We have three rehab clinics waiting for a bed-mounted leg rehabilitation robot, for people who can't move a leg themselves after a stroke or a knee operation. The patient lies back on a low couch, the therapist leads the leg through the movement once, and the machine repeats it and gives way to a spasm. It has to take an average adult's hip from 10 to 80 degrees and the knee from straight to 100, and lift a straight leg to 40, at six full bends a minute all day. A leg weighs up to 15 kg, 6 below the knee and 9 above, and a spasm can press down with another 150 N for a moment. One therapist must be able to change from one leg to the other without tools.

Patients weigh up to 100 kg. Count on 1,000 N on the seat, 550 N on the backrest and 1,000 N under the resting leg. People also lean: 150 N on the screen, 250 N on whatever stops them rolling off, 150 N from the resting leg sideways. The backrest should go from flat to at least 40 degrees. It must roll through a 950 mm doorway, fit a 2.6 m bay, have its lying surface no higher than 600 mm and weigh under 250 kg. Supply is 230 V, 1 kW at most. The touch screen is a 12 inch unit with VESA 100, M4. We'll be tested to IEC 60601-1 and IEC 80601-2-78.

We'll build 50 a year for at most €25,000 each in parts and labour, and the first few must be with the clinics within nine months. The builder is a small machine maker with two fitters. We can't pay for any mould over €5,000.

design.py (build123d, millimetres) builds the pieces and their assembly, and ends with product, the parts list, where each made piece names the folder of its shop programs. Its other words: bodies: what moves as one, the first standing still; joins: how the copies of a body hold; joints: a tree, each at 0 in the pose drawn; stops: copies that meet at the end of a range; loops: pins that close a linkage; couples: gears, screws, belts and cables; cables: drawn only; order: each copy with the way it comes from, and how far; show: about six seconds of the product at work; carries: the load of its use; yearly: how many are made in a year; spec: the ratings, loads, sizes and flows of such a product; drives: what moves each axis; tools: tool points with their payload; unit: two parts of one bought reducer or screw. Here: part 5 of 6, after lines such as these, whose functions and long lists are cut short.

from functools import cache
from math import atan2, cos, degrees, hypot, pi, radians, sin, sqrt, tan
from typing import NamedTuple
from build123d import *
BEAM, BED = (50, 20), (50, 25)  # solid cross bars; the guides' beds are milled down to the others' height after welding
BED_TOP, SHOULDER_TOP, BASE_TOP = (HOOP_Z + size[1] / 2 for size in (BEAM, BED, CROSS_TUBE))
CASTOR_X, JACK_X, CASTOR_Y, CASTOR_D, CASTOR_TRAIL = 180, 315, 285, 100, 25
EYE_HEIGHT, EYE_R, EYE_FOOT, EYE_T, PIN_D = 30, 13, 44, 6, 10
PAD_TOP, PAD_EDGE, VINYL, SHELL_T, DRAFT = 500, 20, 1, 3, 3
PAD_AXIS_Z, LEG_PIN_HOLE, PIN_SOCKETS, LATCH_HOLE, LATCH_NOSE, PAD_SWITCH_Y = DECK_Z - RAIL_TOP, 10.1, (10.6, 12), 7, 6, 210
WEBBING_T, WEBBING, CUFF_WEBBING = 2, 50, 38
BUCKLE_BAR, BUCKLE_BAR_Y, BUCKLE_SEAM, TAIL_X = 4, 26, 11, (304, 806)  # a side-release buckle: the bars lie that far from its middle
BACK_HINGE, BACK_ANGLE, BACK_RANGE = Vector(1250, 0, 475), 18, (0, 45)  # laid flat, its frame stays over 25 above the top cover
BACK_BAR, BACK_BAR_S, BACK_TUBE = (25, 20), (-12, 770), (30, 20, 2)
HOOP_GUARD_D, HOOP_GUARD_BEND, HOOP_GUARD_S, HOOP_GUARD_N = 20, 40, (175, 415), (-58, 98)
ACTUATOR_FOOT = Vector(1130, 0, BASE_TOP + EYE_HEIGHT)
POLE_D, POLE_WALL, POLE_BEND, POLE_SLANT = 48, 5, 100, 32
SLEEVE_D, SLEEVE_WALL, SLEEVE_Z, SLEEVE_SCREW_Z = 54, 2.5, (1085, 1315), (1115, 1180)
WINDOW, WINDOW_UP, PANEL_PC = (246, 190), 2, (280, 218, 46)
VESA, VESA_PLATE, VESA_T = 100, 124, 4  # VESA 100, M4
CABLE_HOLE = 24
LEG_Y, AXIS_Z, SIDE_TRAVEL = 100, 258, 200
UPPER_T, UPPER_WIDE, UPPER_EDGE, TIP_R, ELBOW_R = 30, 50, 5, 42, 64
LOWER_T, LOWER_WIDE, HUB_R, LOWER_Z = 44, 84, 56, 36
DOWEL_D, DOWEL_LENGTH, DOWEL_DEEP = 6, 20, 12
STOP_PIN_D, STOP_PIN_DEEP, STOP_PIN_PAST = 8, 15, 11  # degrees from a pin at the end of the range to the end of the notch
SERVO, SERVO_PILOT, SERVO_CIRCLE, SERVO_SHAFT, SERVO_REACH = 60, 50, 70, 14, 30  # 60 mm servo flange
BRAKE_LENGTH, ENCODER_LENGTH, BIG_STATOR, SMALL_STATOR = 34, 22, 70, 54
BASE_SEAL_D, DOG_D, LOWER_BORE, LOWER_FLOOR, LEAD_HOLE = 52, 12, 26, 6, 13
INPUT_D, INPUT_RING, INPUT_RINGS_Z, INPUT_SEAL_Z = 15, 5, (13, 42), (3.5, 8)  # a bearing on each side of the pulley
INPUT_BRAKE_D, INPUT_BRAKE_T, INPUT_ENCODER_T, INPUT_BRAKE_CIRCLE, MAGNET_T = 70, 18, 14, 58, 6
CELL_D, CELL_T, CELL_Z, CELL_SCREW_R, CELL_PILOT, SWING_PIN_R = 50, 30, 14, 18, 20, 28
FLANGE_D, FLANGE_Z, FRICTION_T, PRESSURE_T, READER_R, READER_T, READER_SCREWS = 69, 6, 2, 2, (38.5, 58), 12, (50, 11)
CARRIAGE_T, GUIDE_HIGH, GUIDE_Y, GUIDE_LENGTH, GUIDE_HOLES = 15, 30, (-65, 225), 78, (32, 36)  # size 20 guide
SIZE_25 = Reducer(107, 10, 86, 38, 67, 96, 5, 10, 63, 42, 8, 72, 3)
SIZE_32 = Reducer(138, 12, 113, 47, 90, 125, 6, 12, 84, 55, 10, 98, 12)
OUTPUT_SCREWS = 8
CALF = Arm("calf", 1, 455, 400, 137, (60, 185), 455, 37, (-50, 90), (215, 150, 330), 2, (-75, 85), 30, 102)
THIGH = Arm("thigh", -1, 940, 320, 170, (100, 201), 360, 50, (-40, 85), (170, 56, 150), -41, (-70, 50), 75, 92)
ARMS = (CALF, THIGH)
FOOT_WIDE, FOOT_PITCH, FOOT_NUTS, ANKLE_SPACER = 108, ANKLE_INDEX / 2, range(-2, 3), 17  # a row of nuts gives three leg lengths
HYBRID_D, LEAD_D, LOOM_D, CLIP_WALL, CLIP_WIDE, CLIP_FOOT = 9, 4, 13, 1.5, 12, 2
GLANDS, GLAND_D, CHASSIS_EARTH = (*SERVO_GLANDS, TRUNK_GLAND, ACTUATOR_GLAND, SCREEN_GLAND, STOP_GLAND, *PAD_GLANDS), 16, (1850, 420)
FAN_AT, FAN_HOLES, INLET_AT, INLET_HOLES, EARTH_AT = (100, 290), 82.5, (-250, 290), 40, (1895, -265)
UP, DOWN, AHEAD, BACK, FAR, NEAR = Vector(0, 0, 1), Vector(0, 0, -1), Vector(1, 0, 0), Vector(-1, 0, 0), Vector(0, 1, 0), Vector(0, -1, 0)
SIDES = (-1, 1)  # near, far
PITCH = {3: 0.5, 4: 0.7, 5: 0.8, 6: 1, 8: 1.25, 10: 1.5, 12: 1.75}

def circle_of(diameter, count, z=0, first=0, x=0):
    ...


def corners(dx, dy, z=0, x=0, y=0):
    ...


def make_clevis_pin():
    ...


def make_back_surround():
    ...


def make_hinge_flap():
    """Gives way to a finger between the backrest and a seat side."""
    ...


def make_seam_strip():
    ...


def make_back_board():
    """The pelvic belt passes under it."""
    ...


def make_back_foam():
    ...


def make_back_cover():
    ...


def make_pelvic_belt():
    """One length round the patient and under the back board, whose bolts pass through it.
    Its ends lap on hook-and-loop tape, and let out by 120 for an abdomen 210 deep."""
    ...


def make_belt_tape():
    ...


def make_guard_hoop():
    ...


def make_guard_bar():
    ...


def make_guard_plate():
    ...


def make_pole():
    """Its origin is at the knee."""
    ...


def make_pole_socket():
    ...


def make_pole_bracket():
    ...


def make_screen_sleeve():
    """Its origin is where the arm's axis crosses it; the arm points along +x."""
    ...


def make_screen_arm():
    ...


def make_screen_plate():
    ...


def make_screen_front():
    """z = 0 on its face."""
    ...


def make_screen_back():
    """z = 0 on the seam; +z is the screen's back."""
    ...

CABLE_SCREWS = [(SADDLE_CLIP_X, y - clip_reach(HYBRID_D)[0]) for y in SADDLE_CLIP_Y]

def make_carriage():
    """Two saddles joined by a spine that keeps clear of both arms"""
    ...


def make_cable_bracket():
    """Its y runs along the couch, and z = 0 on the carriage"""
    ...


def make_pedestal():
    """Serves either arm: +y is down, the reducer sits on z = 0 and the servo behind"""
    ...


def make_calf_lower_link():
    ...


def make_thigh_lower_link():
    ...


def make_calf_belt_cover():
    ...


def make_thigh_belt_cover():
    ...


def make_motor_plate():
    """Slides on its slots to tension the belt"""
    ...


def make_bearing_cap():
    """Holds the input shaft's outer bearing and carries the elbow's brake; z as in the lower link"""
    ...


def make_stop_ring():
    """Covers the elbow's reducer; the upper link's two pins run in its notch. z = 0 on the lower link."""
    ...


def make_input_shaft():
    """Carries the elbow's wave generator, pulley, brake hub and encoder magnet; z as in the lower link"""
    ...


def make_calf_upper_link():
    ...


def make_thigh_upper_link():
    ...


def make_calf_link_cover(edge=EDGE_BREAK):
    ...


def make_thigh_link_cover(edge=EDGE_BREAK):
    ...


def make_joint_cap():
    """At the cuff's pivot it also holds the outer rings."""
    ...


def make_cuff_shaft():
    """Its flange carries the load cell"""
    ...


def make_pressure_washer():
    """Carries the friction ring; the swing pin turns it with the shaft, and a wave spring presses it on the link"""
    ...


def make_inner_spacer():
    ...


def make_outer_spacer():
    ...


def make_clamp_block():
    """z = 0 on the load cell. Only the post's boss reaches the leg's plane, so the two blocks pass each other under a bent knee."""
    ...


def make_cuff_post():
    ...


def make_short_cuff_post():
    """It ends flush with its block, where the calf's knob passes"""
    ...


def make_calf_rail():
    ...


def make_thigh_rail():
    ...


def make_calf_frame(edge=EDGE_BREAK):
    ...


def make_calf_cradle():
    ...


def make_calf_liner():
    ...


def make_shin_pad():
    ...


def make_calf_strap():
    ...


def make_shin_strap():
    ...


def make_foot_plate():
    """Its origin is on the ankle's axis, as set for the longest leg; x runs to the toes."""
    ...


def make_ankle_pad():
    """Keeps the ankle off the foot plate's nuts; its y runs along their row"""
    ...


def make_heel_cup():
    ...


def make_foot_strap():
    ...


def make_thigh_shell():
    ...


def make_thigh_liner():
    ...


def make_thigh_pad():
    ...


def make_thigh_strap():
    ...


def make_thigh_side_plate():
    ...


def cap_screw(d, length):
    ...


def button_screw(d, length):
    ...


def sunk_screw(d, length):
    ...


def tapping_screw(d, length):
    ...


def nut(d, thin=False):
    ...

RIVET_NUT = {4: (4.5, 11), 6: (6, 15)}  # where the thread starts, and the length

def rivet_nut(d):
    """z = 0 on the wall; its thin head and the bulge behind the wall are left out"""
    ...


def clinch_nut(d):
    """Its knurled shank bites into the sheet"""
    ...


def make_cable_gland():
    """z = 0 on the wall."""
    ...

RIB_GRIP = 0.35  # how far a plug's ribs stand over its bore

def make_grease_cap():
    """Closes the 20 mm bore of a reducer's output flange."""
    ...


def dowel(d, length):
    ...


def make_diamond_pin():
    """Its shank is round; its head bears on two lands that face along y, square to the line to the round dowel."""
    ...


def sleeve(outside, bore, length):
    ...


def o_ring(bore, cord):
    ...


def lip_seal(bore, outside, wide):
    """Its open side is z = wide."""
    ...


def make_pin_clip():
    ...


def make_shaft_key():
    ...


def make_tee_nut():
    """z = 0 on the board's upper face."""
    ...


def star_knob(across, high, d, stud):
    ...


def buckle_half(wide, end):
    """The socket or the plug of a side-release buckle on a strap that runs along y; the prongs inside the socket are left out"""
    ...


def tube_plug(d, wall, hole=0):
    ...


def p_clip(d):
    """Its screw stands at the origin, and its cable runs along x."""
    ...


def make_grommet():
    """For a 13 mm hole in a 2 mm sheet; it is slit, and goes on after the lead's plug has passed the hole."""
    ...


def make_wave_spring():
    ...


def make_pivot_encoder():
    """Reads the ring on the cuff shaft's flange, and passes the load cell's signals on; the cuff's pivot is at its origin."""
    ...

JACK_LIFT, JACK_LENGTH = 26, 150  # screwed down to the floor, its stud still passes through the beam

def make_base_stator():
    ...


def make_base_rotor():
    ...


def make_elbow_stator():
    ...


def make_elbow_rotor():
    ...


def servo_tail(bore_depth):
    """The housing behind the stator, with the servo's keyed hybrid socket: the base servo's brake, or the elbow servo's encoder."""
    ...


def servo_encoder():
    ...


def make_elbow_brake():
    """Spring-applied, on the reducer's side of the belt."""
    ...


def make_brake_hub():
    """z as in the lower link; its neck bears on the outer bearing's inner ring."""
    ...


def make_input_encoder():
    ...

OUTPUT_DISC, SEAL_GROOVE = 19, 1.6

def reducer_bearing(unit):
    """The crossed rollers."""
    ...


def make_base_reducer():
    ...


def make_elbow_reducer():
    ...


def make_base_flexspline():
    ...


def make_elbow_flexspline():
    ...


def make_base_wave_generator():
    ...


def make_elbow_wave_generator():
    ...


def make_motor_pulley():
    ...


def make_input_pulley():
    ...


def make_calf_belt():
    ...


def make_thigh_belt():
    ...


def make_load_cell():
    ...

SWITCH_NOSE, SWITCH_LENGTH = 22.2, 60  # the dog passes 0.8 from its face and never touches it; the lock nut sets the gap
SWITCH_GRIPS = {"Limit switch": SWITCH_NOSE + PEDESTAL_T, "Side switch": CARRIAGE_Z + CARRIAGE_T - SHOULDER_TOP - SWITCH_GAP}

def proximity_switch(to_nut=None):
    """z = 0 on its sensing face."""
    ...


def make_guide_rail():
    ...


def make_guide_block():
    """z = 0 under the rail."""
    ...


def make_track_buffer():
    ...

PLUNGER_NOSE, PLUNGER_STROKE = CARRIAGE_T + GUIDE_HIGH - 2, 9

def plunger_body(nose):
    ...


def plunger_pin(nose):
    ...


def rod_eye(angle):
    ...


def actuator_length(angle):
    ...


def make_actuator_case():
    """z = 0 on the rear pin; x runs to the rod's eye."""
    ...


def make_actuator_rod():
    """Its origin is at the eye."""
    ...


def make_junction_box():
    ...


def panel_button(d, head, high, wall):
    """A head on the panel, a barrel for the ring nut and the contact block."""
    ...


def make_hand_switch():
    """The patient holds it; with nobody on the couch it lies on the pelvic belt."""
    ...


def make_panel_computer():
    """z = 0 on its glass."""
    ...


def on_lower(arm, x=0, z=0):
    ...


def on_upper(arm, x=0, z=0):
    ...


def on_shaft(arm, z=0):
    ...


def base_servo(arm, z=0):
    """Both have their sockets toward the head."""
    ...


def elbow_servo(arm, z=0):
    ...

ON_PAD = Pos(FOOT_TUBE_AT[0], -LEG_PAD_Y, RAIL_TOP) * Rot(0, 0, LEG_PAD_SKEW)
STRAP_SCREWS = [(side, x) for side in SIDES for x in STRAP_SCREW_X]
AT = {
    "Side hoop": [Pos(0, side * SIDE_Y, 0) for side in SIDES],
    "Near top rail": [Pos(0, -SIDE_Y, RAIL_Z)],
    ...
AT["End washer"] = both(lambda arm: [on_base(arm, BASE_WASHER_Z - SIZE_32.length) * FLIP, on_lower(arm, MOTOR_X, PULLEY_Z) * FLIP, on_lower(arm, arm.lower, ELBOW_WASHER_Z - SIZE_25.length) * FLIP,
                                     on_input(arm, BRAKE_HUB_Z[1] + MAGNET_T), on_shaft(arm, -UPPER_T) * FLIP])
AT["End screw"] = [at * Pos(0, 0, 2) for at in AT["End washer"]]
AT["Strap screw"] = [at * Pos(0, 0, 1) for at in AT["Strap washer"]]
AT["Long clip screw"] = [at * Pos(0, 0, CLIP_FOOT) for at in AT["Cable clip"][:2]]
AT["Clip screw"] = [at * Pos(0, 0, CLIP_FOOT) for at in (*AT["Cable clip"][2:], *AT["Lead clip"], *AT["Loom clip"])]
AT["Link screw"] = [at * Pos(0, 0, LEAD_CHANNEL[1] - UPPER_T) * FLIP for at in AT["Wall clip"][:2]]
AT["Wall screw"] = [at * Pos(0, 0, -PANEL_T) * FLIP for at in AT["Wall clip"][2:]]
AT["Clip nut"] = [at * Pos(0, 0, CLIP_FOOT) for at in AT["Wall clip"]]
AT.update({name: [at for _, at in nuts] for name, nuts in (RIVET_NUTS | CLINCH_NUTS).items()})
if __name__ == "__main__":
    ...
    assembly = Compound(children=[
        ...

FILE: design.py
        *[at * sleeve(PIN_D + 2, PIN_D + 0.02, BACK_BAR[0]) for at in AT["Hinge bush"]],  # Hinge bush
        *[at * make_clevis_pin() for at in AT["Clevis pin"]],  # Clevis pin
        *[at * make_pin_clip() for at in AT["Pin clip"]],  # Pin clip
        *[at * make_actuator_case() for at in AT["Actuator case"]],  # Actuator case
        *[at * make_actuator_rod() for at in AT["Actuator rod"]],  # Actuator rod
        *[at * make_back_surround() for at in AT["Back surround"]],  # Back surround
        *[at * make_hinge_flap() for at in AT["Hinge flap"]],  # Hinge flap
        *[at * make_seam_strip() for at in AT["Seam strip"]],  # Seam strip
        *[at * make_back_board() for at in AT["Back board"]],  # Back board
        *[at * make_back_foam() for at in AT["Back foam"]],  # Back foam
        *[at * make_back_cover() for at in AT["Back cover"]],  # Back cover
        *[at * make_tee_nut() for at in AT["Back nut"]],  # Back nut
        *[at * cap_screw(6, 16) for at in AT["Back bolt"]],  # Back bolt
        *[at * make_pelvic_belt() for at in AT["Pelvic belt"]],  # Pelvic belt
        *[at * make_belt_tape() for at in AT["Hook tape"]],  # Hook tape
        *[at * make_belt_tape() for at in AT["Loop tape"]],  # Loop tape
        *[at * make_hand_switch() for at in AT["Hand switch"]],  # Hand switch
        *[at * make_guard_hoop() for at in AT["Guard hoop"]],  # Guard hoop
        *[at * make_guard_bar() for at in AT["Guard bar"]],  # Guard bar
        *[at * make_guard_plate() for at in AT["Guard plate"]],  # Guard plate
        *[at * tube_plug(HOOP_GUARD_D, 2) for at in AT["Guard plug"]],  # Guard plug
        *[at * button_screw(6, 35) for at in AT["Guard screw"]],  # Guard screw
        *[at * make_pole_bracket() for at in AT["Pole bracket"]],  # Pole bracket
        *[at * make_pole_socket() for at in AT["Pole socket"]],  # Pole socket
        *[at * star_knob(40, 26, 8, 20) for at in AT["Pole knob"]],  # Pole knob
        *[at * nut(8) for at in AT["Knob nut"]],  # Knob nut
        *[at * make_pole() for at in AT["Pole"]],  # Pole

        *[at * tube_plug(POLE_D, POLE_WALL, 18.2) for at in AT["Pole grommet"]],  # Pole grommet
        *[at * sleeve(CABLE_HOLE + 0.6, LOOM_D + 1, SHELL_T + VESA_T) for at in AT["Cable bush"]],  # Cable bush
        *[at * button_screw(5, 8) for at in AT["Pole screw"]],  # Pole screw
        *[at * make_screen_sleeve() for at in AT["Screen sleeve"]],  # Screen sleeve
        *[at * tube_plug(SLEEVE_D, SLEEVE_WALL) for at in AT["Sleeve plug"]],  # Sleeve plug
        *[at * make_screen_arm() for at in AT["Screen arm"]],  # Screen arm
        *[at * make_screen_plate() for at in AT["Screen plate"]],  # Screen plate
        *[at * make_screen_back() for at in AT["Screen back"]],  # Screen back
        *[at * make_screen_front() for at in AT["Screen front"]],  # Screen front
        *[at * make_panel_computer() for at in AT["Panel computer"]],  # Panel computer
        *[at * cap_screw(4, 45) for at in AT["Screen mount screw"]],  # Screen mount screw
        *[at * tapping_screw(4.2, 19) for at in AT["Screen shell screw"]],  # Screen shell screw
        *[at * panel_button(22, 40, 20, SHELL_T) for at in AT["Stop button"]],  # Stop button
        *[at * panel_button(16, 15, 5, 6) for at in AT["Reset button"]],  # Reset button
        *[at * panel_button(22, 22, 8, 6) for at in AT["Start button"]],  # Start button
        *[at * sleeve(28, 22, 5) for at in AT["Large ring nut"]],  # Large ring nut
        *[at * sleeve(21, 16, 5) for at in AT["Small ring nut"]],  # Small ring nut
        *[at * make_guide_rail() for at in AT["Guide rail"]],  # Guide rail
        *[at * cap_screw(5, 20) for at in AT["Guide rail screw"]],  # Guide rail screw
        *[at * make_guide_block() for at in AT["Guide block"]],  # Guide block
        *[at * make_track_buffer() for at in AT["Track buffer"]],  # Track buffer
        *[at * make_carriage() for at in AT["Carriage"]],  # Carriage
        *[at * cap_screw(5, 20) for at in AT["Guide block screw"]],  # Guide block screw
        *[at * plunger_body(PLUNGER_NOSE) for at in AT["Plunger body"]],  # Plunger body
        *[at * plunger_pin(PLUNGER_NOSE) for at in AT["Plunger pin"]],  # Plunger pin
        *[at * proximity_switch(SWITCH_GRIPS["Side switch"]) for at in AT["Side switch"]],  # Side switch
        *[at * make_junction_box() for at in AT["Junction box"]],  # Junction box
        *[at * button_screw(4, 12) for at in AT["Junction screw"]],  # Junction screw
        *[at * make_cable_bracket() for at in AT["Cable bracket"]],  # Cable bracket
        *[at * button_screw(4, 12) for at in AT["Bracket screw"]],  # Bracket screw
        *[at * make_cable_gland() for at in AT["Bracket gland"]],  # Bracket gland
        *[at * nut(GLAND_D, thin=True) for at in AT["Bracket gland nut"]],  # Bracket gland nut
        *[at * p_clip(HYBRID_D) for at in AT["Cable clip"]],  # Cable clip
        *[at * p_clip(LEAD_D) for at in AT["Lead clip"]],  # Lead clip
        *[at * p_clip(LOOM_D) for at in AT["Loom clip"]],  # Loom clip
        *[at * p_clip(LEAD_D) for at in AT["Wall clip"]],  # Wall clip
        *[at * button_screw(4, 16) for at in AT["Link screw"]],  # Link screw
        *[at * button_screw(4, 8) for at in AT["Wall screw"]],  # Wall screw
        *[at * nut(4) for at in AT["Clip nut"]],  # Clip nut
        *[at * sleeve(12, 4.3, ANKLE_SPACER) for at in AT["Clip spacer"]],  # Clip spacer
        *[at * button_screw(4, 25) for at in AT["Long clip screw"]],  # Long clip screw
        *[at * button_screw(4, 12) for at in AT["Clip screw"]],  # Clip screw
        *[at * make_pedestal() for at in AT["Pedestal"]],  # Pedestal
        *[at * dowel(DOWEL_D, DOWEL_LENGTH) for at in AT["Pedestal dowel"]],  # Pedestal dowel
        *[at * make_diamond_pin() for at in AT["Diamond pin"]],  # Diamond pin
        *[at * cap_screw(8, 30) for at in AT["Pedestal bolt"]],  # Pedestal bolt
        *[at * dowel(DOG_D, 60) for at in AT["Stop post"]],  # Stop post
        *[at * proximity_switch(SWITCH_GRIPS["Limit switch"]) for at in AT["Limit switch"]],  # Limit switch
        *[at * lip_seal(25, BASE_SEAL_D, 7) for at in AT["Base seal"]],  # Base seal
        *[at * o_ring(98, 2) for at in AT["Base O-ring"]],  # Base O-ring
        *[at * make_base_reducer() for at in AT["Base reducer"]],  # Base reducer
        *[at * reducer_bearing(SIZE_32) for at in AT["Base output bearing"]],  # Base output bearing
        *[at * make_base_flexspline() for at in AT["Base flexspline"]],  # Base flexspline
        *[at * make_base_wave_generator() for at in AT["Base wave generator"]],  # Base wave generator
        *[at * cap_screw(6, 25) for at in AT["Base reducer screw"]],  # Base reducer screw
        *[at * cap_screw(10, 45) for at in AT["Base output screw"]],  # Base output screw
        *[at * make_base_stator() for at in AT["Base stator"]],  # Base stator
        *[at * make_base_rotor() for at in AT["Base rotor"]],  # Base rotor
        *[at * servo_tail(BRAKE_LENGTH) for at in AT["Base brake"]],  # Base brake
        *[at * servo_encoder() for at in AT["Base encoder"]],  # Base encoder
        *[at * cap_screw(5, 16) for at in AT["Base servo screw"]],  # Base servo screw
        *[at * make_calf_lower_link() for at in AT["Calf lower link"]],  # Calf lower link
        *[at * make_thigh_lower_link() for at in AT["Thigh lower link"]],  # Thigh lower link
        *[at * dowel(DOG_D, 35) for at in AT["Stop dog"]],  # Stop dog
        *[at * sleeve(20, DOG_D - 0.5, 18) for at in AT["Stop bumper"]],  # Stop bumper
        *[at * sleeve(LEAD_HOLE + 2 * RIB_GRIP, LEAD_D + 0.2, LOWER_FLOOR) for at in AT["Lead bush"]],  # Lead bush
        *[at * make_motor_plate() for at in AT["Motor plate"]],  # Motor plate
        *[at * cap_screw(5, 16) for at in AT["Motor plate screw"]],  # Motor plate screw
        *[at * make_elbow_stator() for at in AT["Elbow stator"]],  # Elbow stator
        *[at * make_elbow_rotor() for at in AT["Elbow rotor"]],  # Elbow rotor
        *[at * servo_tail(13) for at in AT["Elbow encoder"]],  # Elbow encoder
        *[at * cap_screw(5, 14) for at in AT["Elbow servo screw"]],  # Elbow servo screw
        *[at * make_motor_pulley() for at in AT["Motor pulley"]],  # Motor pulley
        *[at * make_input_pulley() for at in AT["Input pulley"]],  # Input pulley
        *[at * make_calf_belt() for at in AT["Calf belt"]],  # Calf belt
        *[at * make_thigh_belt() for at in AT["Thigh belt"]],  # Thigh belt
        *[at * make_calf_belt_cover() for at in AT["Calf belt cover"]],  # Calf belt cover
        *[at * make_thigh_belt_cover() for at in AT["Thigh belt cover"]],  # Thigh belt cover
        *[at * button_screw(4, 8) for at in AT["Belt cover screw"]],  # Belt cover screw
        *[at * make_input_shaft() for at in AT["Input shaft"]],  # Input shaft
        *[at * make_shaft_key() for at in AT["Shaft key"]],  # Shaft key
        *[at * sleeve(24, 18.4, 5) for at in AT["Input outer ring"]],  # Input outer ring
        *[at * sleeve(17.9, 15, 5) for at in AT["Input inner ring"]],  # Input inner ring
        *[at * lip_seal(15, 24, 4) for at in AT["Input seal"]],  # Input seal
        *[at * sleeve(17.8, INPUT_D + 0.05, 2) for at in AT["Input spacer"]],  # Input spacer
        *[at * make_bearing_cap() for at in AT["Bearing cap"]],  # Bearing cap
        *[at * cap_screw(5, 16) for at in AT["Bearing cap screw"]],  # Bearing cap screw
        *[at * make_elbow_brake() for at in AT["Elbow brake"]],  # Elbow brake
        *[at * make_brake_hub() for at in AT["Brake hub"]],  # Brake hub
        *[at * sleeve(24, INPUT_D + 0.05, MAGNET_T) for at in AT["Encoder magnet"]],  # Encoder magnet
        *[at * make_input_encoder() for at in AT["Input encoder"]],  # Input encoder
        *[at * cap_screw(4, 45) for at in AT["Brake screw"]],  # Brake screw
        *[at * o_ring(72, 2) for at in AT["Elbow O-ring"]],  # Elbow O-ring
        *[at * make_elbow_reducer() for at in AT["Elbow reducer"]],  # Elbow reducer
        *[at * reducer_bearing(SIZE_25) for at in AT["Elbow output bearing"]],  # Elbow output bearing
        *[at * make_elbow_flexspline() for at in AT["Elbow flexspline"]],  # Elbow flexspline
        *[at * make_elbow_wave_generator() for at in AT["Elbow wave generator"]],  # Elbow wave generator
        *[at * cap_screw(5, 20) for at in AT["Elbow reducer screw"]],  # Elbow reducer screw
        *[at * cap_screw(8, 30) for at in AT["Elbow output screw"]],  # Elbow output screw
        *[at * make_grease_cap() for at in AT["Grease cap"]],  # Grease cap
        *[at * make_stop_ring() for at in AT["Stop ring"]],  # Stop ring
        *[at * cap_screw(4, 25) for at in AT["Stop ring screw"]],  # Stop ring screw
        *[at * make_calf_upper_link() for at in AT["Calf upper link"]],  # Calf upper link
        *[at * make_thigh_upper_link() for at in AT["Thigh upper link"]],  # Thigh upper link
        *[at * dowel(STOP_PIN_D, 22) for at in AT["Elbow stop pin"]],  # Elbow stop pin
        *[at * sleeve(14, STOP_PIN_D - 0.4, 6) for at in AT["Elbow bumper"]],  # Elbow bumper
        *[at * make_calf_link_cover() for at in AT["Calf link cover"]],  # Calf link cover
        *[at * make_thigh_link_cover() for at in AT["Thigh link cover"]],  # Thigh link cover
        *[at * button_screw(4, 8) for at in AT["Link cover screw"]],  # Link cover screw
        *[at * make_grommet() for at in AT["Grommet"]],  # Grommet
        *[at * make_pivot_encoder() for at in AT["Pivot encoder"]],  # Pivot encoder
        *[at * button_screw(4, 20) for at in AT["Pivot encoder screw"]],  # Pivot encoder screw
        *[at * make_joint_cap() for at in AT["Joint cap"]],  # Joint cap
        *[at * cap_screw(4, 16) for at in AT["Cap screw"]],  # Cap screw
        *[at * sleeve(32, 21, 9) for at in AT["Pivot outer ring"]],  # Pivot outer ring
        *[at * sleeve(20.4, 15, 9) for at in AT["Pivot inner ring"]],  # Pivot inner ring
        *[at * make_outer_spacer() for at in AT["Outer spacer"]],  # Outer spacer
        *[at * make_inner_spacer() for at in AT["Inner spacer"]],  # Inner spacer
        *[at * make_cuff_shaft() for at in AT["Cuff shaft"]],  # Cuff shaft
        *[at * sleeve(44, 27.5, FRICTION_T + 0.1) for at in AT["Friction ring"]],  # Friction ring
        *[at * make_pressure_washer() for at in AT["Pressure washer"]],  # Pressure washer
        *[at * make_wave_spring() for at in AT["Wave spring"]],  # Wave spring
        *[at * sleeve(75, FLANGE_D + 0.05, 6) for at in AT["Encoder ring"]],  # Encoder ring
        *[at * dowel(STOP_PIN_D, 18) for at in AT["Swing pin"]],  # Swing pin
        *[at * make_load_cell() for at in AT["Load cell"]],  # Load cell
        *[at * sunk_screw(5, 16) for at in AT["Cell screw"]],  # Cell screw
        *[at * make_clamp_block() for at in AT["Clamp block"]],  # Clamp block
        *[at * cap_screw(5, 25) for at in AT["Block screw"]],  # Block screw
        *[at * make_cuff_post() for at in AT["Cuff post"]],  # Cuff post
        *[at * make_short_cuff_post() for at in AT["Short cuff post"]],  # Short cuff post
        *[at * star_knob(40, 14, 8, 40) for at in AT["Long clamp knob"]],  # Long clamp knob
        *[at * star_knob(40, 14, 8, 16) for at in AT["Clamp knob"]],  # Clamp knob
        *[at * star_knob(32, 14, 8, 14) for at in AT["Post knob"]],  # Post knob
        *[at * make_calf_rail() for at in AT["Calf rail"]],  # Calf rail
        *[at * make_thigh_rail() for at in AT["Thigh rail"]],  # Thigh rail
        *[at * make_calf_frame() for at in AT["Calf frame"]],  # Calf frame
        *[at * make_calf_cradle() for at in AT["Calf cradle"]],  # Calf cradle
        *[at * make_calf_liner() for at in AT["Calf liner"]],  # Calf liner
        *[at * make_shin_pad() for at in AT["Shin pad"]],  # Shin pad
        *[at * make_calf_strap() for at in AT["Calf strap"]],  # Calf strap
        *[at * make_shin_strap() for at in AT["Shin strap"]],  # Shin strap
        *[at * make_foot_plate() for at in AT["Foot plate"]],  # Foot plate
        *[at * make_heel_cup() for at in AT["Heel cup"]],  # Heel cup
        *[at * make_ankle_pad() for at in AT["Ankle pad"]],  # Ankle pad
        *[at * sleeve(12, 5.3, ANKLE_SPACER) for at in AT["Ankle spacer"]],  # Ankle spacer
        *[at * make_foot_strap() for at in AT["Foot strap"]],  # Foot strap
        *[at * star_knob(25, 10, 5, 25) for at in AT["Ankle knob"]],  # Ankle knob
        *[at * button_screw(5, 25) for at in AT["Ankle screw"]],  # Ankle screw
        *[at * make_thigh_shell() for at in AT["Thigh shell"]],  # Thigh shell
        *[at * make_thigh_liner() for at in AT["Thigh liner"]],  # Thigh liner
        *[at * make_thigh_pad() for at in AT["Thigh pad"]],  # Thigh pad
        *[at * make_thigh_strap() for at in AT["Thigh strap"]],  # Thigh strap
        *[at * buckle_half(CUFF_WEBBING, BUCKLE_SEAM) for at in AT["Cuff buckle"]],  # Cuff buckle
        *[at * buckle_half(CUFF_WEBBING, -BUCKLE_SEAM) for at in AT["Cuff buckle plug"]],  # Cuff buckle plug
        *[at * sleeve(12, 4.3, 1) for at in AT["Strap washer"]],  # Strap washer
        *[at * button_screw(4, 8) for at in AT["Strap screw"]],  # Strap screw
        *[at * make_thigh_side_plate() for at in AT["Thigh side plate"]],  # Thigh side plate
        *[at * button_screw(4, 10) for at in AT["Side plate screw"]],  # Side plate screw
        *[at * button_screw(5, 12) for at in AT["Cuff screw"]],  # Cuff screw
        *[at * sleeve(18, 5.3, 2) for at in AT["End washer"]],  # End washer
        *[at * button_screw(5, 12) for at in AT["End screw"]],  # End screw
        *[at * rivet_nut(4) for at in AT["Small rivet nut"]],  # Small rivet nut
        *[at * rivet_nut(6) for at in AT["Large rivet nut"]],  # Large rivet nut
        *[at * rivet_nut(6) for at in AT["Pad rivet nut"]],  # Pad rivet nut
        *[at * clinch_nut(4) for at in AT["Unit nut"]],  # Unit nut
        *[at * clinch_nut(3) for at in AT["Inlet nut"]],  # Inlet nut
        *[at * clinch_nut(5) for at in AT["Ankle nut"]],  # Ankle nut
        *[at * clinch_nut(5) for at in AT["Index nut"]],  # Index nut
        *[at * clinch_nut(4) for at in AT["Strap nut"]],  # Strap nut
        *[at * clinch_nut(4) for at in AT["Side plate nut"]],  # Side plate nut
    ])

# ---- The product ----
IVORY, PALE, VIOLET, BEIGE = "#dedbcb paint", "#e8e5d8 plastic", "#6868b8 paint", "#ead9b8 plastic"
STEEL, SHEET, ALUMINIUM, BENDABLE, STAINLESS = "mild steel S235", "steel DC01", "aluminium 6061-T6", "aluminium 5052-H32", "stainless steel 304"
MADE = {
    ("structural steel S355", IVORY): ["Side hoop"],  # 110 MPa at the head end's weld, with the seat and the backrest both loaded
    (STEEL, IVORY): ["Near top rail", "Far top rail", "Wide upright", "Narrow upright", "Foot beam", "Rail bed", "Actuator tube", "Seat strut", "Base tube", "Seat front tube", "Seat rear tube", "Head tube",
                     "Foot tube", "Tie tube", "Accessory socket", "Pole lug", "Wheel bracket", "Hinge lug", "Actuator lug", "Long strap plate", "Short strap plate", "Back bar", "Back tube",
                     "Drive bar", "Guard hoop", "Guard bar", "Guard plate", "Pole", "Pole socket", "Pole bracket", "Screen sleeve", "Screen arm", "Screen plate",
                     "Pad tube", "Pad foot bracket", "Pad head bracket", "Pad tab"],
    (SHEET, VIOLET): ["Foot panel", "Middle panel", "Breaker panel", "Head panel"],
    (SHEET, IVORY): ["Ledge", "Tray", "Cable bracket"],
    ("ABS", PALE): ["Near bolster", "Far bolster", "Back surround", "Calf cradle", "Heel cup"],
    ("PA12", "#e8e5d8 paint"): ["Leg guard", "Near seat side", "Far seat side", "Screen front", "Screen back"],
    ("plywood", "plywood"): ["Bolster board", "Seat board", "Leg board", "Back board"],
    ("foam", BEIGE): ["Seat foam", "Leg foam", "Back foam", "Calf liner", "Shin pad", "Ankle pad", "Thigh liner", "Thigh pad"],
    ("rubber EPDM", "#e8e5d8 rubber"): ["Hinge flap"],
    ("rubber EPDM", "#a9a697 rubber"): ["Seam strip"],
    ("leather", PALE): ["Seat cover", "Leg cover"],  # vinyl leathercloth
    ("leather", "#cfc6b4 plastic"): ["Back cover"],  # vinyl leathercloth
    ("fabric", BEIGE): ["Ankle strap", "Knee strap", "Ankle tail", "Knee tail", "Strap tail", "Pelvic belt", "Calf strap", "Shin strap", "Foot strap", "Thigh strap"],
    (ALUMINIUM, IVORY): ["Calf lower link", "Thigh lower link", "Calf upper link", "Thigh upper link", "Stop ring", "Joint cap"],
    (ALUMINIUM, "aluminium"): ["Carriage", "Pedestal", "Motor plate", "Bearing cap", "Clamp block", "Plate spacer"],
    (BENDABLE, IVORY): ["Top cover", "Well floor", "Well cheek", "Calf belt cover", "Thigh belt cover", "Calf link cover", "Thigh link cover"],
    (BENDABLE, "aluminium"): ["Calf frame", "Foot plate", "Thigh shell"],
    (BENDABLE, "#6e7278 paint"): ["Thigh side plate"],
    (STAINLESS, "stainless steel"): ["Cuff post", "Short cuff post", "Calf rail", "Thigh rail", "Pressure washer"],
    ("stainless steel 303", "stainless steel"): ["Clevis pin", "Cuff shaft", "Inner spacer", "Outer spacer", "Input shaft"],
    ("FR4", "green"): ["Brake board"],
}
STANDARD = {
    "ISO7380 M3x8": ["Board screw", "Inlet screw"], "ISO7380 M4x6": ["DIN rail screw"],
    "ISO7380 M4x8": ["Strap screw", "Wall screw", "Unit screw", "Belt cover screw", "Link cover screw"], "ISO7380 M4x10": ["Side plate screw"],
    "ISO7380 M4x12": ["Panel screw", "Tray screw", "Top cover screw", "Fan screw", "Junction screw", "Bracket screw", "Clip screw", "Earth stud", "Earth screw"],
    "ISO7380 M4x16": ["Link screw"], "ISO7380 M4x20": ["Pivot encoder screw"], "ISO7380 M4x25": ["Long clip screw"],
    "ISO7380 M5x8": ["Pole screw"], "ISO7380 M5x12": ["End screw", "Cuff screw"], "ISO7380 M5x25": ["Ankle screw"],
    "ISO7380 M6x35": ["Strap plate screw", "Seat side screw", "Guard screw"],
    "ISO4762 M4x16": ["Cap screw"], "ISO4762 M4x45": ["Brake screw", "Screen mount screw"],
    "ISO4762 M5x14": ["Elbow servo screw"], "ISO4762 M5x16": ["Base servo screw", "Motor plate screw", "Bearing cap screw"], "ISO4762 M5x20": ["Guide rail screw", "Guide block screw", "Elbow reducer screw"], "ISO4762 M5x25": ["Block screw"],
    "ISO4762 M6x25": ["Base reducer screw"], "ISO4762 M6x14": ["Seat bolt"], "ISO4762 M6x16": ["Bolster bolt", "Back bolt", "Leg bolt"],
    "ISO4762 M8x16": ["Transformer bolt"], "ISO4762 M8x30": ["Pedestal bolt", "Elbow output screw"], "ISO4762 M10x45": ["Base output screw"],
    "ISO10642 M5x16": ["Cell screw"], "TAPPING 4.2x19": ["Screen shell screw"],
    "ISO4032 M4": ["Earth nut", "Clip nut"], "ISO4032 M8": ["Knob nut"], "ISO4032 M12": ["Jack nut"], "ISO4035 M12": ["Axle nut"], "STANDOFF M3x10": ["Board standoff"], "STUD M4x8": ["Cover stud"], "DIN6799 8": ["Pin clip"],
    "CLINCH M3": ["Inlet nut"], "CLINCH M4": ["Unit nut", "Side plate nut", "Strap nut"], "CLINCH M5": ["Ankle nut", "Index nut"], "ISO2338 6x20": ["Pedestal dowel"], "ISO2338 10x20": ["Leg pad pin"],
    "BEARING 6002": ["Pivot outer ring", "Pivot inner ring"], "BEARING 6802": ["Input outer ring", "Input inner ring"], "ORING 98x2": ["Base O-ring"], "ORING 72x2": ["Elbow O-ring"],
}


def thread(male, d, start, along, length, pitch=None):
    return {"male": male, "d": d, "pitch": pitch or PITCH[d], "from": list(Vector(start)), "to": list(Vector(start) + along * length)}


def tapped(points, along, d, depth):
    return [thread(False, d, p, along, depth) for p in points]


def unit(name, material, finish, grams, threads=()):
    return {"bought": name, "material": material, "finish": finish, "grams": grams, **({"threads": list(threads)} if threads else {})}


BLACK, GREY, BRIGHT = "black plastic", "#8a8d92 plastic", "steel"
BIG_SERVO, SMALL_SERVO = (f"AC servo motor 200 V {watts} W, {torque} N m, 3000 rpm, with {brake}batteryless multi-turn absolute encoder" for watts, torque, brake in ((400, 1.27, "24 V holding brake and "), (200, 0.64, "")))
ELBOW_BRAKE, INPUT_ENCODER = "spring-applied brake 24 V 7 W, 1.5 N m, keyed hub 15", "bearingless batteryless multi-turn absolute encoder 5 V, bore 15"
PIVOT_ENCODER, LATCH = "magnetic ring encoder 24 V, absolute, with bus socket for a second sensor", "spring index plunger M12x1.5, pin 6, with rest position"
BUCKLE, CUFF_BUCKLE = (f"side-release buckle {wide}, with a ladder bar at each end" for wide in (WEBBING, CUFF_WEBBING))
BIG_REDUCER, SMALL_REDUCER = (f"strain wave reducer unit size {size}, 160:1, with crossed roller output bearing" for size in (32, 25))
CASTOR, GUIDE, PLUNGER = "twin-wheel swivel castor 100 with brake, M12 stem", "linear guide size 20, rail 568 with two blocks", "spring index plunger M12x1.5, pin 6, with 24 V position sensor"
ACTUATOR = "linear actuator 24 V 60 W, 4500 N, stroke 100, self-locking, push only, with limit switches"
TEE_NUT = unit("T-nut M6", "steel", "zinc steel", 4, [thread(False, 6, (0, 0, 1.2), DOWN, 10.2)])
ROTOR_THREAD = tapped([(0, 0, -SERVO_REACH)], UP, 5, 11)
BOUGHT = {
    "Base stator": unit(BIG_SERVO, "aluminium", "black paint", 850),
    "Base rotor": unit(BIG_SERVO, "steel", BRIGHT, 330, ROTOR_THREAD),
    "Base brake": unit(BIG_SERVO, "steel", "black paint", 420),
    "Base encoder": unit(BIG_SERVO, "PBT-GF30", BLACK, 80),
    "Elbow stator": unit(SMALL_SERVO, "aluminium", "black paint", 600),
    "Elbow rotor": unit(SMALL_SERVO, "steel", BRIGHT, 260, ROTOR_THREAD),
    "Elbow encoder": unit(SMALL_SERVO, "PBT-GF30", BLACK, 120),
    "Elbow brake": unit(ELBOW_BRAKE, "steel", "black paint", 380),
    "Brake hub": unit(ELBOW_BRAKE, "steel", BRIGHT, 40),
    "Input encoder": unit(INPUT_ENCODER, "PBT-GF30", BLACK, 70),
    "Encoder magnet": unit(INPUT_ENCODER, "steel", BRIGHT, 12),
    "Pivot encoder": unit(PIVOT_ENCODER, "PBT-GF30", BLACK, 16),
    "Encoder ring": unit(PIVOT_ENCODER, "steel", "blackened steel", 28),
    "Base reducer": unit(BIG_REDUCER, "steel", BRIGHT, 1650),
    "Base output bearing": unit(BIG_REDUCER, "steel", BRIGHT, 250),
    "Base flexspline": unit(BIG_REDUCER, "steel", BRIGHT, 800, tapped(circle_of(SIZE_32.output_circle, OUTPUT_SCREWS), UP, 10, OUTPUT_DISC - 2)),
    "Base wave generator": unit(BIG_REDUCER, "steel", BRIGHT, 480),
    "Elbow reducer": unit(SMALL_REDUCER, "steel", BRIGHT, 760),
    "Elbow output bearing": unit(SMALL_REDUCER, "steel", BRIGHT, 170),
    "Elbow flexspline": unit(SMALL_REDUCER, "steel", BRIGHT, 370, tapped(circle_of(SIZE_25.output_circle, OUTPUT_SCREWS), UP, 8, OUTPUT_DISC - 2)),
    "Elbow wave generator": unit(SMALL_REDUCER, "steel", BRIGHT, 220),
    "Base seal": unit("shaft seal 25 x 52 x 7", "rubber NBR", "black rubber", 14),
    "Input seal": unit("shaft seal 15 x 24 x 4", "rubber NBR", "black rubber", 2),
    "Motor pulley": unit("timing pulley HTD 5M, 20 teeth, 15 wide, keyed bore 14", "aluminium", "aluminium", 30),
    "Input pulley": unit("timing pulley HTD 5M, 30 teeth, 15 wide, keyed bore 15", "aluminium", "aluminium", 80),
    "Calf belt": unit("timing belt HTD 625-5M-15", "rubber CR", "black rubber", 36),
    "Thigh belt": unit("timing belt HTD 465-5M-15", "rubber CR", "black rubber", 27),
    "Shaft key": unit("parallel key DIN 6885 A 5 x 5 x 12", "steel", BRIGHT, 2),
    "End washer": unit("shaft end washer 5.3 x 18 x 2", "steel", "zinc steel", 4),
    **{name: unit(f"hardened dowel pin ISO 8734 {size}", "steel", BRIGHT, grams)
       for name, size, grams in (("Stop dog", "12 x 35", 31), ("Stop post", "12 x 60", 53), ("Elbow stop pin", "8 x 22", 9), ("Swing pin", "8 x 18", 7))},
    "Diamond pin": unit("hardened diamond locating pin, shank 5 p6 x 12, head 5.96 x 8", "steel", BRIGHT, 3),
    "Stop ring screw": unit("socket head cap screw ISO 4762 M4 x 25, class 12.9", "steel", "blackened steel", 3.5, [thread(True, 4, (0, 0, 0), DOWN, 25)]),  # a run into an elbow stop asks 660 MPa of the worst one
    "Stop bumper": unit("urethane bumper sleeve 12 x 20 x 18", "TPU", "#c9a227 rubber", 4),
    "Elbow bumper": unit("urethane bumper sleeve 8 x 14 x 6", "TPU", "#c9a227 rubber", 1),
    **{name: unit(f"spacer sleeve {size}", "stainless steel", "stainless steel", grams) for name, size, grams in (("Input spacer", "15 x 17.8 x 2", 1), ("Ankle spacer", "5.3 x 12 x 17", 12), ("Clip spacer", "4.3 x 12 x 17", 13))},
    "Grease cap": unit("rubber sealing cap 20 x 4", "rubber NBR", "black rubber", 1),
    **{name: unit(f"inductive proximity switch M8x1, 24 V, range 2 mm, normally {'closed' if name == 'Limit switch' else 'open'}", "stainless steel", "stainless steel", 18, [thread(True, 8, (0, 0, 0), UP, grip, 1)])
       for name, grip in {**SWITCH_GRIPS, "Pad switch": SWITCH_LENGTH}.items()},
    "Pad switch nut": unit("lock nut M8x1, 4 high", "stainless steel", "stainless steel", 3, [thread(False, 8, (0, 0, 0), UP, 4, 1)]),
    "Load cell": unit("two-axis load cell 500 N with overload stops and 24 V amplifier", "aluminium", "aluminium", 160,
                      [*tapped(circle_of(2 * CELL_SCREW_R, 4), UP, 5, 10), *tapped(circle_of(2 * CELL_SCREW_R, 4, CELL_T), DOWN, 5, 10)]),
    "Friction ring": unit("self-adhesive cork rubber washer 27.5 x 44 x 2.1", "rubber NBR", "#8a6a48 rubber", 2),  # cork bound with NBR
    "Wave spring": unit("wave spring 34 x 44, free height 4, 250 N at 2", "stainless spring steel 301", "stainless steel", 3),
    "Grommet": unit("slit cable grommet 4 x 13", "rubber EPDM", "black rubber", 1),
    "Clamp knob": unit("low star knob 40, M8 x 16", "steel", BLACK, 23, [thread(True, 8, (0, 0, 0), DOWN, 16)]),
    "Long clamp knob": unit("low star knob 40, M8 x 40", "steel", BLACK, 32, [thread(True, 8, (0, 0, 0), DOWN, 40)]),
    "Post knob": unit("low star knob 32, M8 x 14", "steel", BLACK, 17, [thread(True, 8, (0, 0, 0), DOWN, 14)]),
    "Ankle knob": unit("low star knob 25, M5 x 25", "steel", BLACK, 9, [thread(True, 5, (0, 0, 0), DOWN, 25)]),
    "Leg guard screw": unit("star knob 32, M6 x 40", "steel", "white plastic", 22, [thread(True, 6, (0, 0, 0), DOWN, 40)]),
    "Knee strap knob": unit("star knob 32, M6 x 16", "steel", "white plastic", 17, [thread(True, 6, (0, 0, 0), DOWN, 16)]),
    "Pole knob": unit("star knob 40, M8 x 20", "steel", "white plastic", 30, [thread(True, 8, (0, 0, 0), DOWN, 20)]),
    **{name: unit(kind, "acetal (POM)", PALE, grams) for name, kind, grams in (("Buckle", BUCKLE, 16), ("Buckle plug", BUCKLE, 12), ("Cuff buckle", CUFF_BUCKLE, 12), ("Cuff buckle plug", CUFF_BUCKLE, 9))},
    "Tail buckle": unit("socket of a side-release buckle 50, dark", "acetal (POM)", "#4a443c plastic", 16),
    **{f"{kind} tape": unit(f"sew-on {kind.lower()} tape 100 x 190", "fabric", BEIGE, 8) for kind in ("Hook", "Loop")},
    "Bolster nut": TEE_NUT, "Seat nut": TEE_NUT, "Leg nut": TEE_NUT, "Back nut": TEE_NUT,
    **{name: unit(f"blind rivet nut M{d}, knurled, flush head", "steel", "zinc steel", grams, tapped([(0, 0, -RIVET_NUT[d][1])], UP, d, RIVET_NUT[d][1] - RIVET_NUT[d][0]))
       for name, d, grams in (("Small rivet nut", 4, 1.2), ("Large rivet nut", 6, 3.5), ("Pad rivet nut", 6, 3.5))},
    **dict.fromkeys(("Cable gland", "Bracket gland"), unit("cable gland M16x1.5 for 5 to 9 mm", "PA6", GREY, 6, [thread(True, GLAND_D, (0, 0, 0), DOWN, 10, 1.5)])),
    **dict.fromkeys(("Gland nut", "Bracket gland nut"), unit("lock nut M16x1.5", "PA6", GREY, 2, [thread(False, GLAND_D, (0, 0, 0), UP, 8, 1.5)])),
    "Hinge bush": unit("wrapped bronze bush 10 x 12 x 25", "bronze", "bronze", 7),
    "Rail plug": unit("ribbed tube plug 50 x 30", "TPE", PALE, 8),
    "Hoop plug": unit("ribbed tube plug 30", "TPE", PALE, 4),
    "Guard plug": unit("ribbed tube plug 20", "TPE", PALE, 2),
    "Socket plug": unit("ribbed tube plug 22", "TPE", PALE, 2),
    "Sleeve plug": unit("ribbed tube plug 54", "TPE", PALE, 10),
    "Pole grommet": unit("tube end grommet 48 for 18 mm conduit", "TPE", BLACK, 14),
    "Cable bush": unit("cable bush 14 x 24 x 7", "rubber EPDM", "black rubber", 3),
    "Lead bush": unit("slit cable bush 4 x 13 x 6", "rubber EPDM", "black rubber", 1),
    **{name: unit(f"P-clip {d}, for M4", "PA6", "white plastic", 2) for name, d in (("Cable clip", HYBRID_D), ("Lead clip", LEAD_D), ("Wall clip", LEAD_D), ("Loom clip", LOOM_D))},
    **dict.fromkeys(("Seat side washer", "Knee strap washer"), unit("large washer ISO 7093 M6", "steel", "zinc steel", 3)),
    "Strap washer": unit("large washer ISO 7093 M4", "stainless steel", "stainless steel", 1),
    "Earth washer": unit("toothed lock washer DIN 6798 A M4", "steel", "zinc steel", 0.2),
    "Castor stem": unit(CASTOR, "steel", "zinc steel", 70, [thread(True, 12, (0, 0, 0), UP, 18)]),
    "Castor fork": unit(CASTOR, "PA6-GF30", GREY, 160),
    "Castor wheel": unit(CASTOR, "PA6", "#b9b9b0 plastic", 320),
    "Rear wheel": unit("wheel 140 x 32, polyurethane tyre, plain bore 16", "PA6", "#7c8088 plastic", 450),
    "Wheel axle": unit("shoulder screw ISO 7379 16 x 50, M12", "steel", "zinc steel", 125, [thread(True, 12, (0, 0, 0), DOWN, 18)]),
    "Jack foot": unit("levelling foot 60, M12 x 120", "steel", "blackened steel", 215, [thread(True, 12, (0, 0, 30), UP, JACK_LENGTH - 30)]),
    "Guide rail": unit(GUIDE, "steel", BRIGHT, 1260),
    "Guide block": unit(GUIDE, "steel", BRIGHT, 300, tapped(corners(*GUIDE_HOLES, GUIDE_HIGH), DOWN, 5, 7)),
    "Track buffer": unit("rubber buffer 16 x 24, M5 stud", "rubber NR", "black rubber", 9, [thread(True, 5, (0, 0, 0), DOWN, 10)]),
    "Plunger body": unit(PLUNGER, "steel", "blackened steel", 45, [thread(True, 12, (0, 0, 0), DOWN, PLUNGER_NOSE, 1.5)]),
    "Plunger pin": unit(PLUNGER, "steel", BLACK, 25),
    "Latch body": unit(LATCH, "steel", "blackened steel", 22, [thread(True, 12, (0, 0, 0), DOWN, LATCH_NOSE, 1.5)]),
    "Latch pin": unit(LATCH, "steel", BLACK, 18),
    "Actuator case": unit(ACTUATOR, "aluminium", GREY, 1900),
    "Actuator rod": unit(ACTUATOR, "steel", "chrome", 450),
    "Servo amplifier": unit("servo amplifier 200 V 400 W, 2.8 A, 9.3 A peak, 24 V logic, two encoder inputs, DC link terminals, brake chopper", "aluminium", "#3c3f45 plastic", 900),
    "Braking resistor": unit("braking resistor 50 ohm 80 W, aluminium cased", "aluminium", "aluminium", 220),
    "Junction box": unit("M12 sensor junction box, 8 ports, 24 V", "PBT-GF30", BLACK, 180),
    "Transformer": unit("medical isolating transformer 230 V to 200 V 1000 VA, with thermal cut-out", "copper", "#2f3338 plastic", 8200, tapped([(0, 0, 0)], UP, 8, 20)),
    "DIN rail": unit("top-hat rail 35 x 7.5 x 560", "steel", "zinc steel", 185),
    "Power supply": unit("power supply 200 V to 24 V 10 A 240 W, rail mount", "aluminium", "aluminium", 950),
    "Contactor": unit("four-pole contactor 12 A with mirror contact, 24 V coil, rail mount", "PA6-GF30", GREY, 370),
    "Safety relay": unit("two-channel safety relay 24 V with monitored manual reset and status output, rail mount", "PC", "#e0c020 plastic", 280),
    "Terminal block": unit("terminal block set 24 V 10 A with fuses, rail mount", "PA6", GREY, 150),
    "Motion controller": unit("four-axis motion controller 24 V 15 W with Ethernet, sensor bus and separately supplied 24 V 5 A actuator bridge, rail mount", "PC", "#3c3f45 plastic", 750),
    "Fan": unit("fan 92 x 25, 24 V 2 W", "PBT-GF30", BLACK, 95, tapped(corners(FAN_HOLES, FAN_HOLES), UP, 4, 25)),
    "Mains inlet": unit("IEC C14 inlet 250 V 6 A with two fuses and medical filter", "PA6-GF30", BLACK, 70),
    "Main breaker": unit("two-pole rocker switch and circuit breaker 250 V 6 A, snap-in", "PA6", "#d9c9a0 plastic", 65),
    "Hand socket": unit("four-pole keyed panel socket 24 V with plug", "PA6", BLACK, 15, [thread(True, 12, (0, 0, 0), DOWN, 36, 1)]),
    "Hand switch": unit("patient's stop switch 24 V, two normally closed contacts", "ABS", "white plastic", 60),
    "Panel computer": unit("12.1 inch touch panel computer 24 V 25 W with Ethernet, VESA 100", "aluminium", "#454d52 plastic", 2100, tapped(corners(VESA, VESA, -PANEL_PC[2]), UP, 4, 10)),
    "Stop button": unit("latching emergency stop button 22 mm, 24 V, two normally closed contacts", "PA6", "#d8402c plastic", 45, [thread(True, 22, (0, 0, 0), DOWN, SHELL_T + 7, 1)]),
    "Reset button": unit("push button 16 mm, 24 V", "PA6", GREY, 12, [thread(True, 16, (0, 0, 0), DOWN, 13, 1)]),
    "Start button": unit("push button 22 mm, 24 V", "PA6", GREY, 22, [thread(True, 22, (0, 0, 0), DOWN, 13, 1)]),
    "Large ring nut": unit("ring nut M22x1", "PA6", BLACK, 2, [thread(False, 22, (0, 0, 0), UP, 5, 1)]),
    "Small ring nut": unit("ring nut M16x1", "PA6", BLACK, 1, [thread(False, 16, (0, 0, 0), UP, 5, 1)]),
}
pieces = {
    **{name: {"folder": name.lower().replace(" ", "_"), "material": material, "finish": finish} for (material, finish), names in MADE.items() for name in names},
    **{name: {"bought": size} for size, names in STANDARD.items() for name in names},
    **BOUGHT,
}
pieces["Foot beam"]["threads"] = tapped([(0, side * CASTOR_Y, BEAM[1] / 2) for side in SIDES], DOWN, 12, BEAM[1])


def copies(*names):
    return [f"{name}-{k + 1}" for name in names for k in range(len(AT[name]))]


def some(name, *numbers):
    return [f"{name}-{k}" for k in numbers]


def share(k, *names):
    """The first (0) or second (1) half of each piece's copies: the near side's or the calf arm's, then the other's."""
    return [c for name in names for c in copies(name)[k * len(AT[name]) // 2:(k + 1) * len(AT[name]) // 2]]


def nth(k, name, *places):
    """Some of a half's copies."""
    return [share(k, name)[p] for p in places]


def own(arm, name):
    return f"{arm.name.title()} {name}-1"


def axis_of(copy, local=UP):
    name, _, number = copy.rpartition("-")
    at = AT[name][int(number) - 1]
    return (at * Pos(local)).position - at.position


def plain(vector):
    return [round(v, 4) + 0 for v in vector]


def put(names, source=None, travel=120):
    return {"put": names, **({"from": plain(source), "travel": travel} if source else {})}


def moved(names, *moves):
    return {"put": names, "path": [plain(m) for m in moves]}


def axial(names, travel=120, sign=1):
    """Steps for copies that go in along their own z, one for each direction."""
    ways = {}
    for name in names:
        ways.setdefault(tuple(plain(axis_of(name) * sign)), []).append(name)
    return [put(group, Vector(source), travel) for source, group in ways.items()]


def group(name, *steps):
    return {"group": name, "steps": [s for step in steps for s in (step if isinstance(step, list) else [step])]}


def pairs(first, second, how):
    """Joins each copy of the second list to its share of the first."""
    return [[b, first[k * len(first) // len(second)], how] for k, b in enumerate(second)]


def across(first, second, how):
    return [[a, b, how] for a in first for b in second]


CUFFS = {
    "calf": [*copies("Cuff post", "Long clamp knob", "Post knob", "Calf rail", "Calf frame", "Calf cradle", "Calf liner", "Shin pad", "Calf strap", "Shin strap", "Foot plate", "Heel cup", "Ankle pad", "Foot strap",
                     "Ankle spacer", "Ankle knob", "Ankle screw", "Ankle nut", "Index nut", "Strap nut", "Strap washer", "Strap screw"), *some("Cuff buckle", 1, 2, 3), *some("Cuff buckle plug", 1, 2, 3)],
    "thigh": [*copies("Short cuff post", "Clamp knob", "Thigh rail", "Thigh shell", "Thigh liner", "Thigh pad", "Thigh strap", "Thigh side plate", "Side plate screw", "Side plate nut"),
              *some("Cuff buckle", 4, 5), *some("Cuff buckle plug", 4, 5)],
}


def clipped(name, *numbers):
    """Some P-clips and their screws."""
    first = {"Cable clip": -2, "Lead clip": len(CABLE_SCREWS), "Loom clip": len(CABLE_SCREWS) + len(AT["Lead clip"])}[name]
    return some(name, *numbers), some("Clip screw", *(first + k for k in numbers))


CARRIAGE_CLIPS = [a + b for a, b in zip(clipped("Cable clip", 3, 4), clipped("Lead clip", 3, 4))]


def shaft_end(k, *places):
    return nth(k, "End washer", *places) + nth(k, "End screw", *places)


def arm_bodies(k, arm):
    return {
        f"{arm.name} base rotor": [*share(k, "Base rotor", "Base wave generator"), *shaft_end(k, 0)],
        f"{arm.name} lower link": [own(arm, "lower link"), own(arm, "belt"), own(arm, "belt cover"), *nth(k, "Grease cap", 0), *sum(clipped("Lead clip", k + 1), []),
                                   *share(k, "Base flexspline", "Base output screw", "Stop dog", "Stop bumper", "Lead bush", "Motor plate", "Motor plate screw", "Elbow stator", "Elbow brake", "Elbow encoder",
                                          "Elbow servo screw", "Belt cover screw", "Input outer ring", "Input seal", "Elbow O-ring", "Elbow reducer", "Elbow output bearing", "Elbow reducer screw",
                                          "Stop ring", "Stop ring screw", "Bearing cap", "Bearing cap screw", "Input encoder", "Brake screw")],
        f"{arm.name} elbow rotor": [*share(k, "Elbow rotor", "Motor pulley"), *shaft_end(k, 1)],
        f"{arm.name} elbow input": [*share(k, "Input shaft", "Shaft key", "Input pulley", "Input inner ring", "Input spacer", "Brake hub", "Encoder magnet", "Elbow wave generator"), *shaft_end(k, 2, 3)],
        f"{arm.name} upper link": [own(arm, "upper link"), own(arm, "link cover"), *nth(k, "Grease cap", 1), *some("Wall clip", k + 1), *some("Clip nut", k + 1), *share(k, "Link screw"),
                                   *share(k, "Elbow flexspline", "Elbow output screw", "Elbow stop pin", "Elbow bumper", "Link cover screw", "Grommet", "Pivot encoder", "Pivot encoder screw", "Joint cap", "Cap screw",
                                          "Pivot outer ring", "Outer spacer")],
        f"{arm.name} cuff": [*CUFFS[arm.name], *shaft_end(k, 4), *share(k, "Pivot inner ring", "Inner spacer", "Cuff shaft", "Friction ring", "Pressure washer", "Wave spring", "Encoder ring", "Swing pin",
                                                                        "Load cell", "Cell screw", "Clamp block", "Block screw", "Cuff screw")],
    }


SIDE_NAMES, LATCHES = ("near", "far"), ("foot latch", "head latch")

bodies = {
    "frame": [],
    "carriage": copies("Carriage", "Guide block", "Guide block screw", "Plunger body", "Junction box", "Junction screw", "Pedestal", "Pedestal dowel", "Diamond pin", "Pedestal bolt", "Stop post", "Limit switch",
                       "Base seal", "Base O-ring", "Base reducer", "Base output bearing", "Base reducer screw", "Base stator", "Base brake", "Base encoder", "Base servo screw",
                       "Side switch", "Cable bracket", "Bracket screw", "Bracket gland", "Bracket gland nut", "Clip spacer", "Long clip screw") + some("Cable clip", 1, 2) + sum(CARRIAGE_CLIPS, []),
    "plunger": copies("Plunger pin"),
    **{name: members for k, arm in enumerate(ARMS) for name, members in arm_bodies(k, arm).items()},
    "leg pad": copies("Pad tube", "Pad foot bracket", "Pad head bracket", "Pad tab", "Pad rivet nut", "Latch body", "Leg board", "Leg foam", "Leg cover", "Leg nut", "Leg bolt", "Leg pad pin",
                      "Leg guard", "Leg guard screw", "Knee strap washer", "Knee strap knob", "Ankle strap", "Knee strap", "Buckle plug"),
    **{latch: share(k, "Latch pin") for k, latch in enumerate(LATCHES)},
    "backrest": [*copies("Back bar", "Back tube", "Drive bar", "Hinge bush", "Back surround", "Hinge flap", "Seam strip", "Back board", "Back foam", "Back cover", "Back nut", "Back bolt", "Pelvic belt", "Hook tape", "Loop tape", "Hand switch",
                         "Guard hoop", "Guard bar", "Guard plate", "Guard plug", "Guard screw"), *share(1, "Actuator lug"), *copies("Plate spacer")[len(STRAP_SCREWS):], "Clevis pin-4", "Pin clip-4"],
    "actuator": copies("Actuator case"),
    "actuator rod": copies("Actuator rod"),
    **{f"{side} {body}": share(k, name) for k, side in enumerate(SIDE_NAMES) for body, name in (("castor", "Castor fork"), ("castor wheel", "Castor wheel"), ("rear wheel", "Rear wheel"))},
}


def hinge(name, on, moves, at, axis=NEAR, **more):
    return {"name": name, "type": "hinge", "on": on, "moves": moves, "at": plain(at), "axis": plain(axis), **more}


def slide(name, on, moves, at, axis, travel, **more):
    return {"name": name, "type": "slide", "on": on, "moves": moves, "at": plain(at), "axis": plain(axis), "range": travel, **more}


CUFF_CLEAR = {"calf base": 30, "thigh elbow": 25}  # the thigh cuff swings right round only when it is lifted off the seat


def arm_joints(k, arm):
    """Each range lies inside its hard stops. The arms share the bay, so the controller narrows it by the other angles"""
    n = arm.name
    return [
        hinge(f"{n} base", "carriage", f"{n} lower link", on_lower(arm, 0, LOWER_T).position, range=[a - arm.lower_angle for a in arm.lower_range]),
        hinge(f"{n} base rotor", "carriage", f"{n} base rotor", base_servo(arm).position),
        hinge(f"{n} elbow", f"{n} lower link", f"{n} upper link", on_upper(arm).position, range=list(arm.elbow_range)),
        hinge(f"{n} elbow input", f"{n} lower link", f"{n} elbow input", on_lower(arm, arm.lower, 13).position),
        hinge(f"{n} elbow rotor", f"{n} lower link", f"{n} elbow rotor", elbow_servo(arm).position),
        hinge(f"{n} cuff", f"{n} upper link", f"{n} cuff", on_shaft(arm, -UPPER_T / 2).position, range=list(arm.swing),
              holds_by=[*share(k, "Friction ring"), own(arm, "upper link")], **({"after": CUFF_CLEAR} if arm is THIGH else {})),  # the leg turns it; the wave spring gives 2.5 to 3.5 N m of drag, and the empty cuff asks for 2.2 at most
    ]


STROKE = [actuator_length(a) - actuator_length(BACK_ANGLE) for a in BACK_RANGE]
UNLATCHED, PAD_LIFT = dict.fromkeys(LATCHES, PLUNGER_STROKE), 750
joints = [
    # For the other leg the pad is lifted off and latched on the far side, with its guard and straps moved to its other edge.
    slide("leg pad", "frame", "leg pad", ON_PAD.position, UP, [0, PAD_LIFT], comes_out=True, after=UNLATCHED, holds_by=["Latch pin-1", "Foot tube-1"]),
    *(slide(latch, "leg pad", latch, AT["Latch pin"][k].position, axis_of(f"Latch pin-{k + 1}"), [0, PLUNGER_STROKE], holds_by=share(k, "Latch pin", "Latch body")) for k, latch in enumerate(LATCHES)),
    slide("side change", "frame", "carriage", (CALF.base_x, LEG_Y, BED_TOP), FAR, [-SIDE_TRAVEL, 0], after={**UNLATCHED, "leg pad": PAD_LIFT, "plunger": PLUNGER_STROKE}, holds_by=["Plunger pin-1", "Rail bed-1"]),
    slide("plunger", "carriage", "plunger", AT["Plunger pin"][0].position, UP, [0, PLUNGER_STROKE], holds_by=["Plunger pin-1", "Plunger body-1"]),  # by the spring inside it
    *(joint for k, arm in enumerate(ARMS) for joint in arm_joints(k, arm)),
    hinge("backrest", "frame", "backrest", BACK_HINGE, range=[a - BACK_ANGLE for a in BACK_RANGE]),
    hinge("actuator pivot", "frame", "actuator", ACTUATOR_FOOT),
    slide("actuator", "actuator", "actuator rod", rod_eye(BACK_ANGLE), axis_of("Actuator rod-1", AHEAD), STROKE),
    *(joint for k, side in enumerate(SIDE_NAMES) for joint in (
        hinge(f"{side} castor", "frame", f"{side} castor", AT["Castor fork"][k].position, UP),
        hinge(f"{side} castor wheel", f"{side} castor", f"{side} castor wheel", AT["Castor wheel"][k].position),
        hinge(f"{side} rear wheel", "frame", f"{side} rear wheel", AT["Rear wheel"][k].position))),
]

RAILS, HOOPS, LOWER_LINKS = copies("Near top rail", "Far top rail"), copies("Side hoop"), copies("Calf lower link", "Thigh lower link")
EARTHED = copies("Breaker panel", "Head panel", "Top cover")
CLAMP_KNOBS, CUFF_POSTS = copies("Long clamp knob", "Clamp knob"), copies("Cuff post", "Short cuff post")
joins = [
    *across(copies("Foot beam", "Rail bed", "Actuator tube", "Base tube"), HOOPS, "weld"),  # MIG throughout
    *(j for name in ("Wide upright", "Narrow upright", "Pole lug") for members in (HOOPS, RAILS) for j in pairs(members, copies(name), "weld")),
    *pairs(HOOPS, RAILS, "weld"), *pairs(HOOPS, copies("Wheel bracket"), "weld"),
    *across(copies("Seat front tube", "Seat rear tube", "Head tube"), RAILS, "weld"), *across(copies("Foot tube", "Tie tube"), copies("Pole lug"), "weld"),
    *across(copies("Seat strut"), copies("Actuator tube", "Seat rear tube"), "weld"),
    *across(copies("Pad tube"), copies("Pad foot bracket", "Pad head bracket"), "weld"), *pairs(copies("Pad tube"), copies("Pad tab"), "weld"),
    *across(copies("Well cheek"), copies("Well floor", "Top cover"), "weld"), ["Well floor-1", "Top cover-1", "weld"],  # TIG, watertight
    *pairs(RAILS, copies("Hinge lug"), "weld"), *pairs(RAILS, copies("Accessory socket"), "weld"), *pairs(["Actuator tube-1", "Drive bar-1"], copies("Actuator lug"), "weld"),
    *across(copies("Back tube", "Drive bar"), copies("Back bar"), "weld"),
    *pairs(copies("Guard hoop"), copies("Guard bar"), "weld"), *pairs(copies("Guard hoop"), copies("Guard plate"), "weld"),
    ["Pole socket-1", "Pole bracket-1", "weld"], ["Screen arm-1", "Screen sleeve-1", "weld"], ["Screen arm-1", "Screen plate-1", "weld"],
    *pairs(copies("Calf rail", "Thigh rail"), CUFF_POSTS, "weld"),  # TIG: a fillet round the post and a plug weld below the rail's face
    *pairs(RAILS, copies("Rail plug"), "press"), *pairs(copies("Guard hoop"), copies("Guard plug"), "press"), ["Sleeve plug-1", "Screen sleeve-1", "press"],
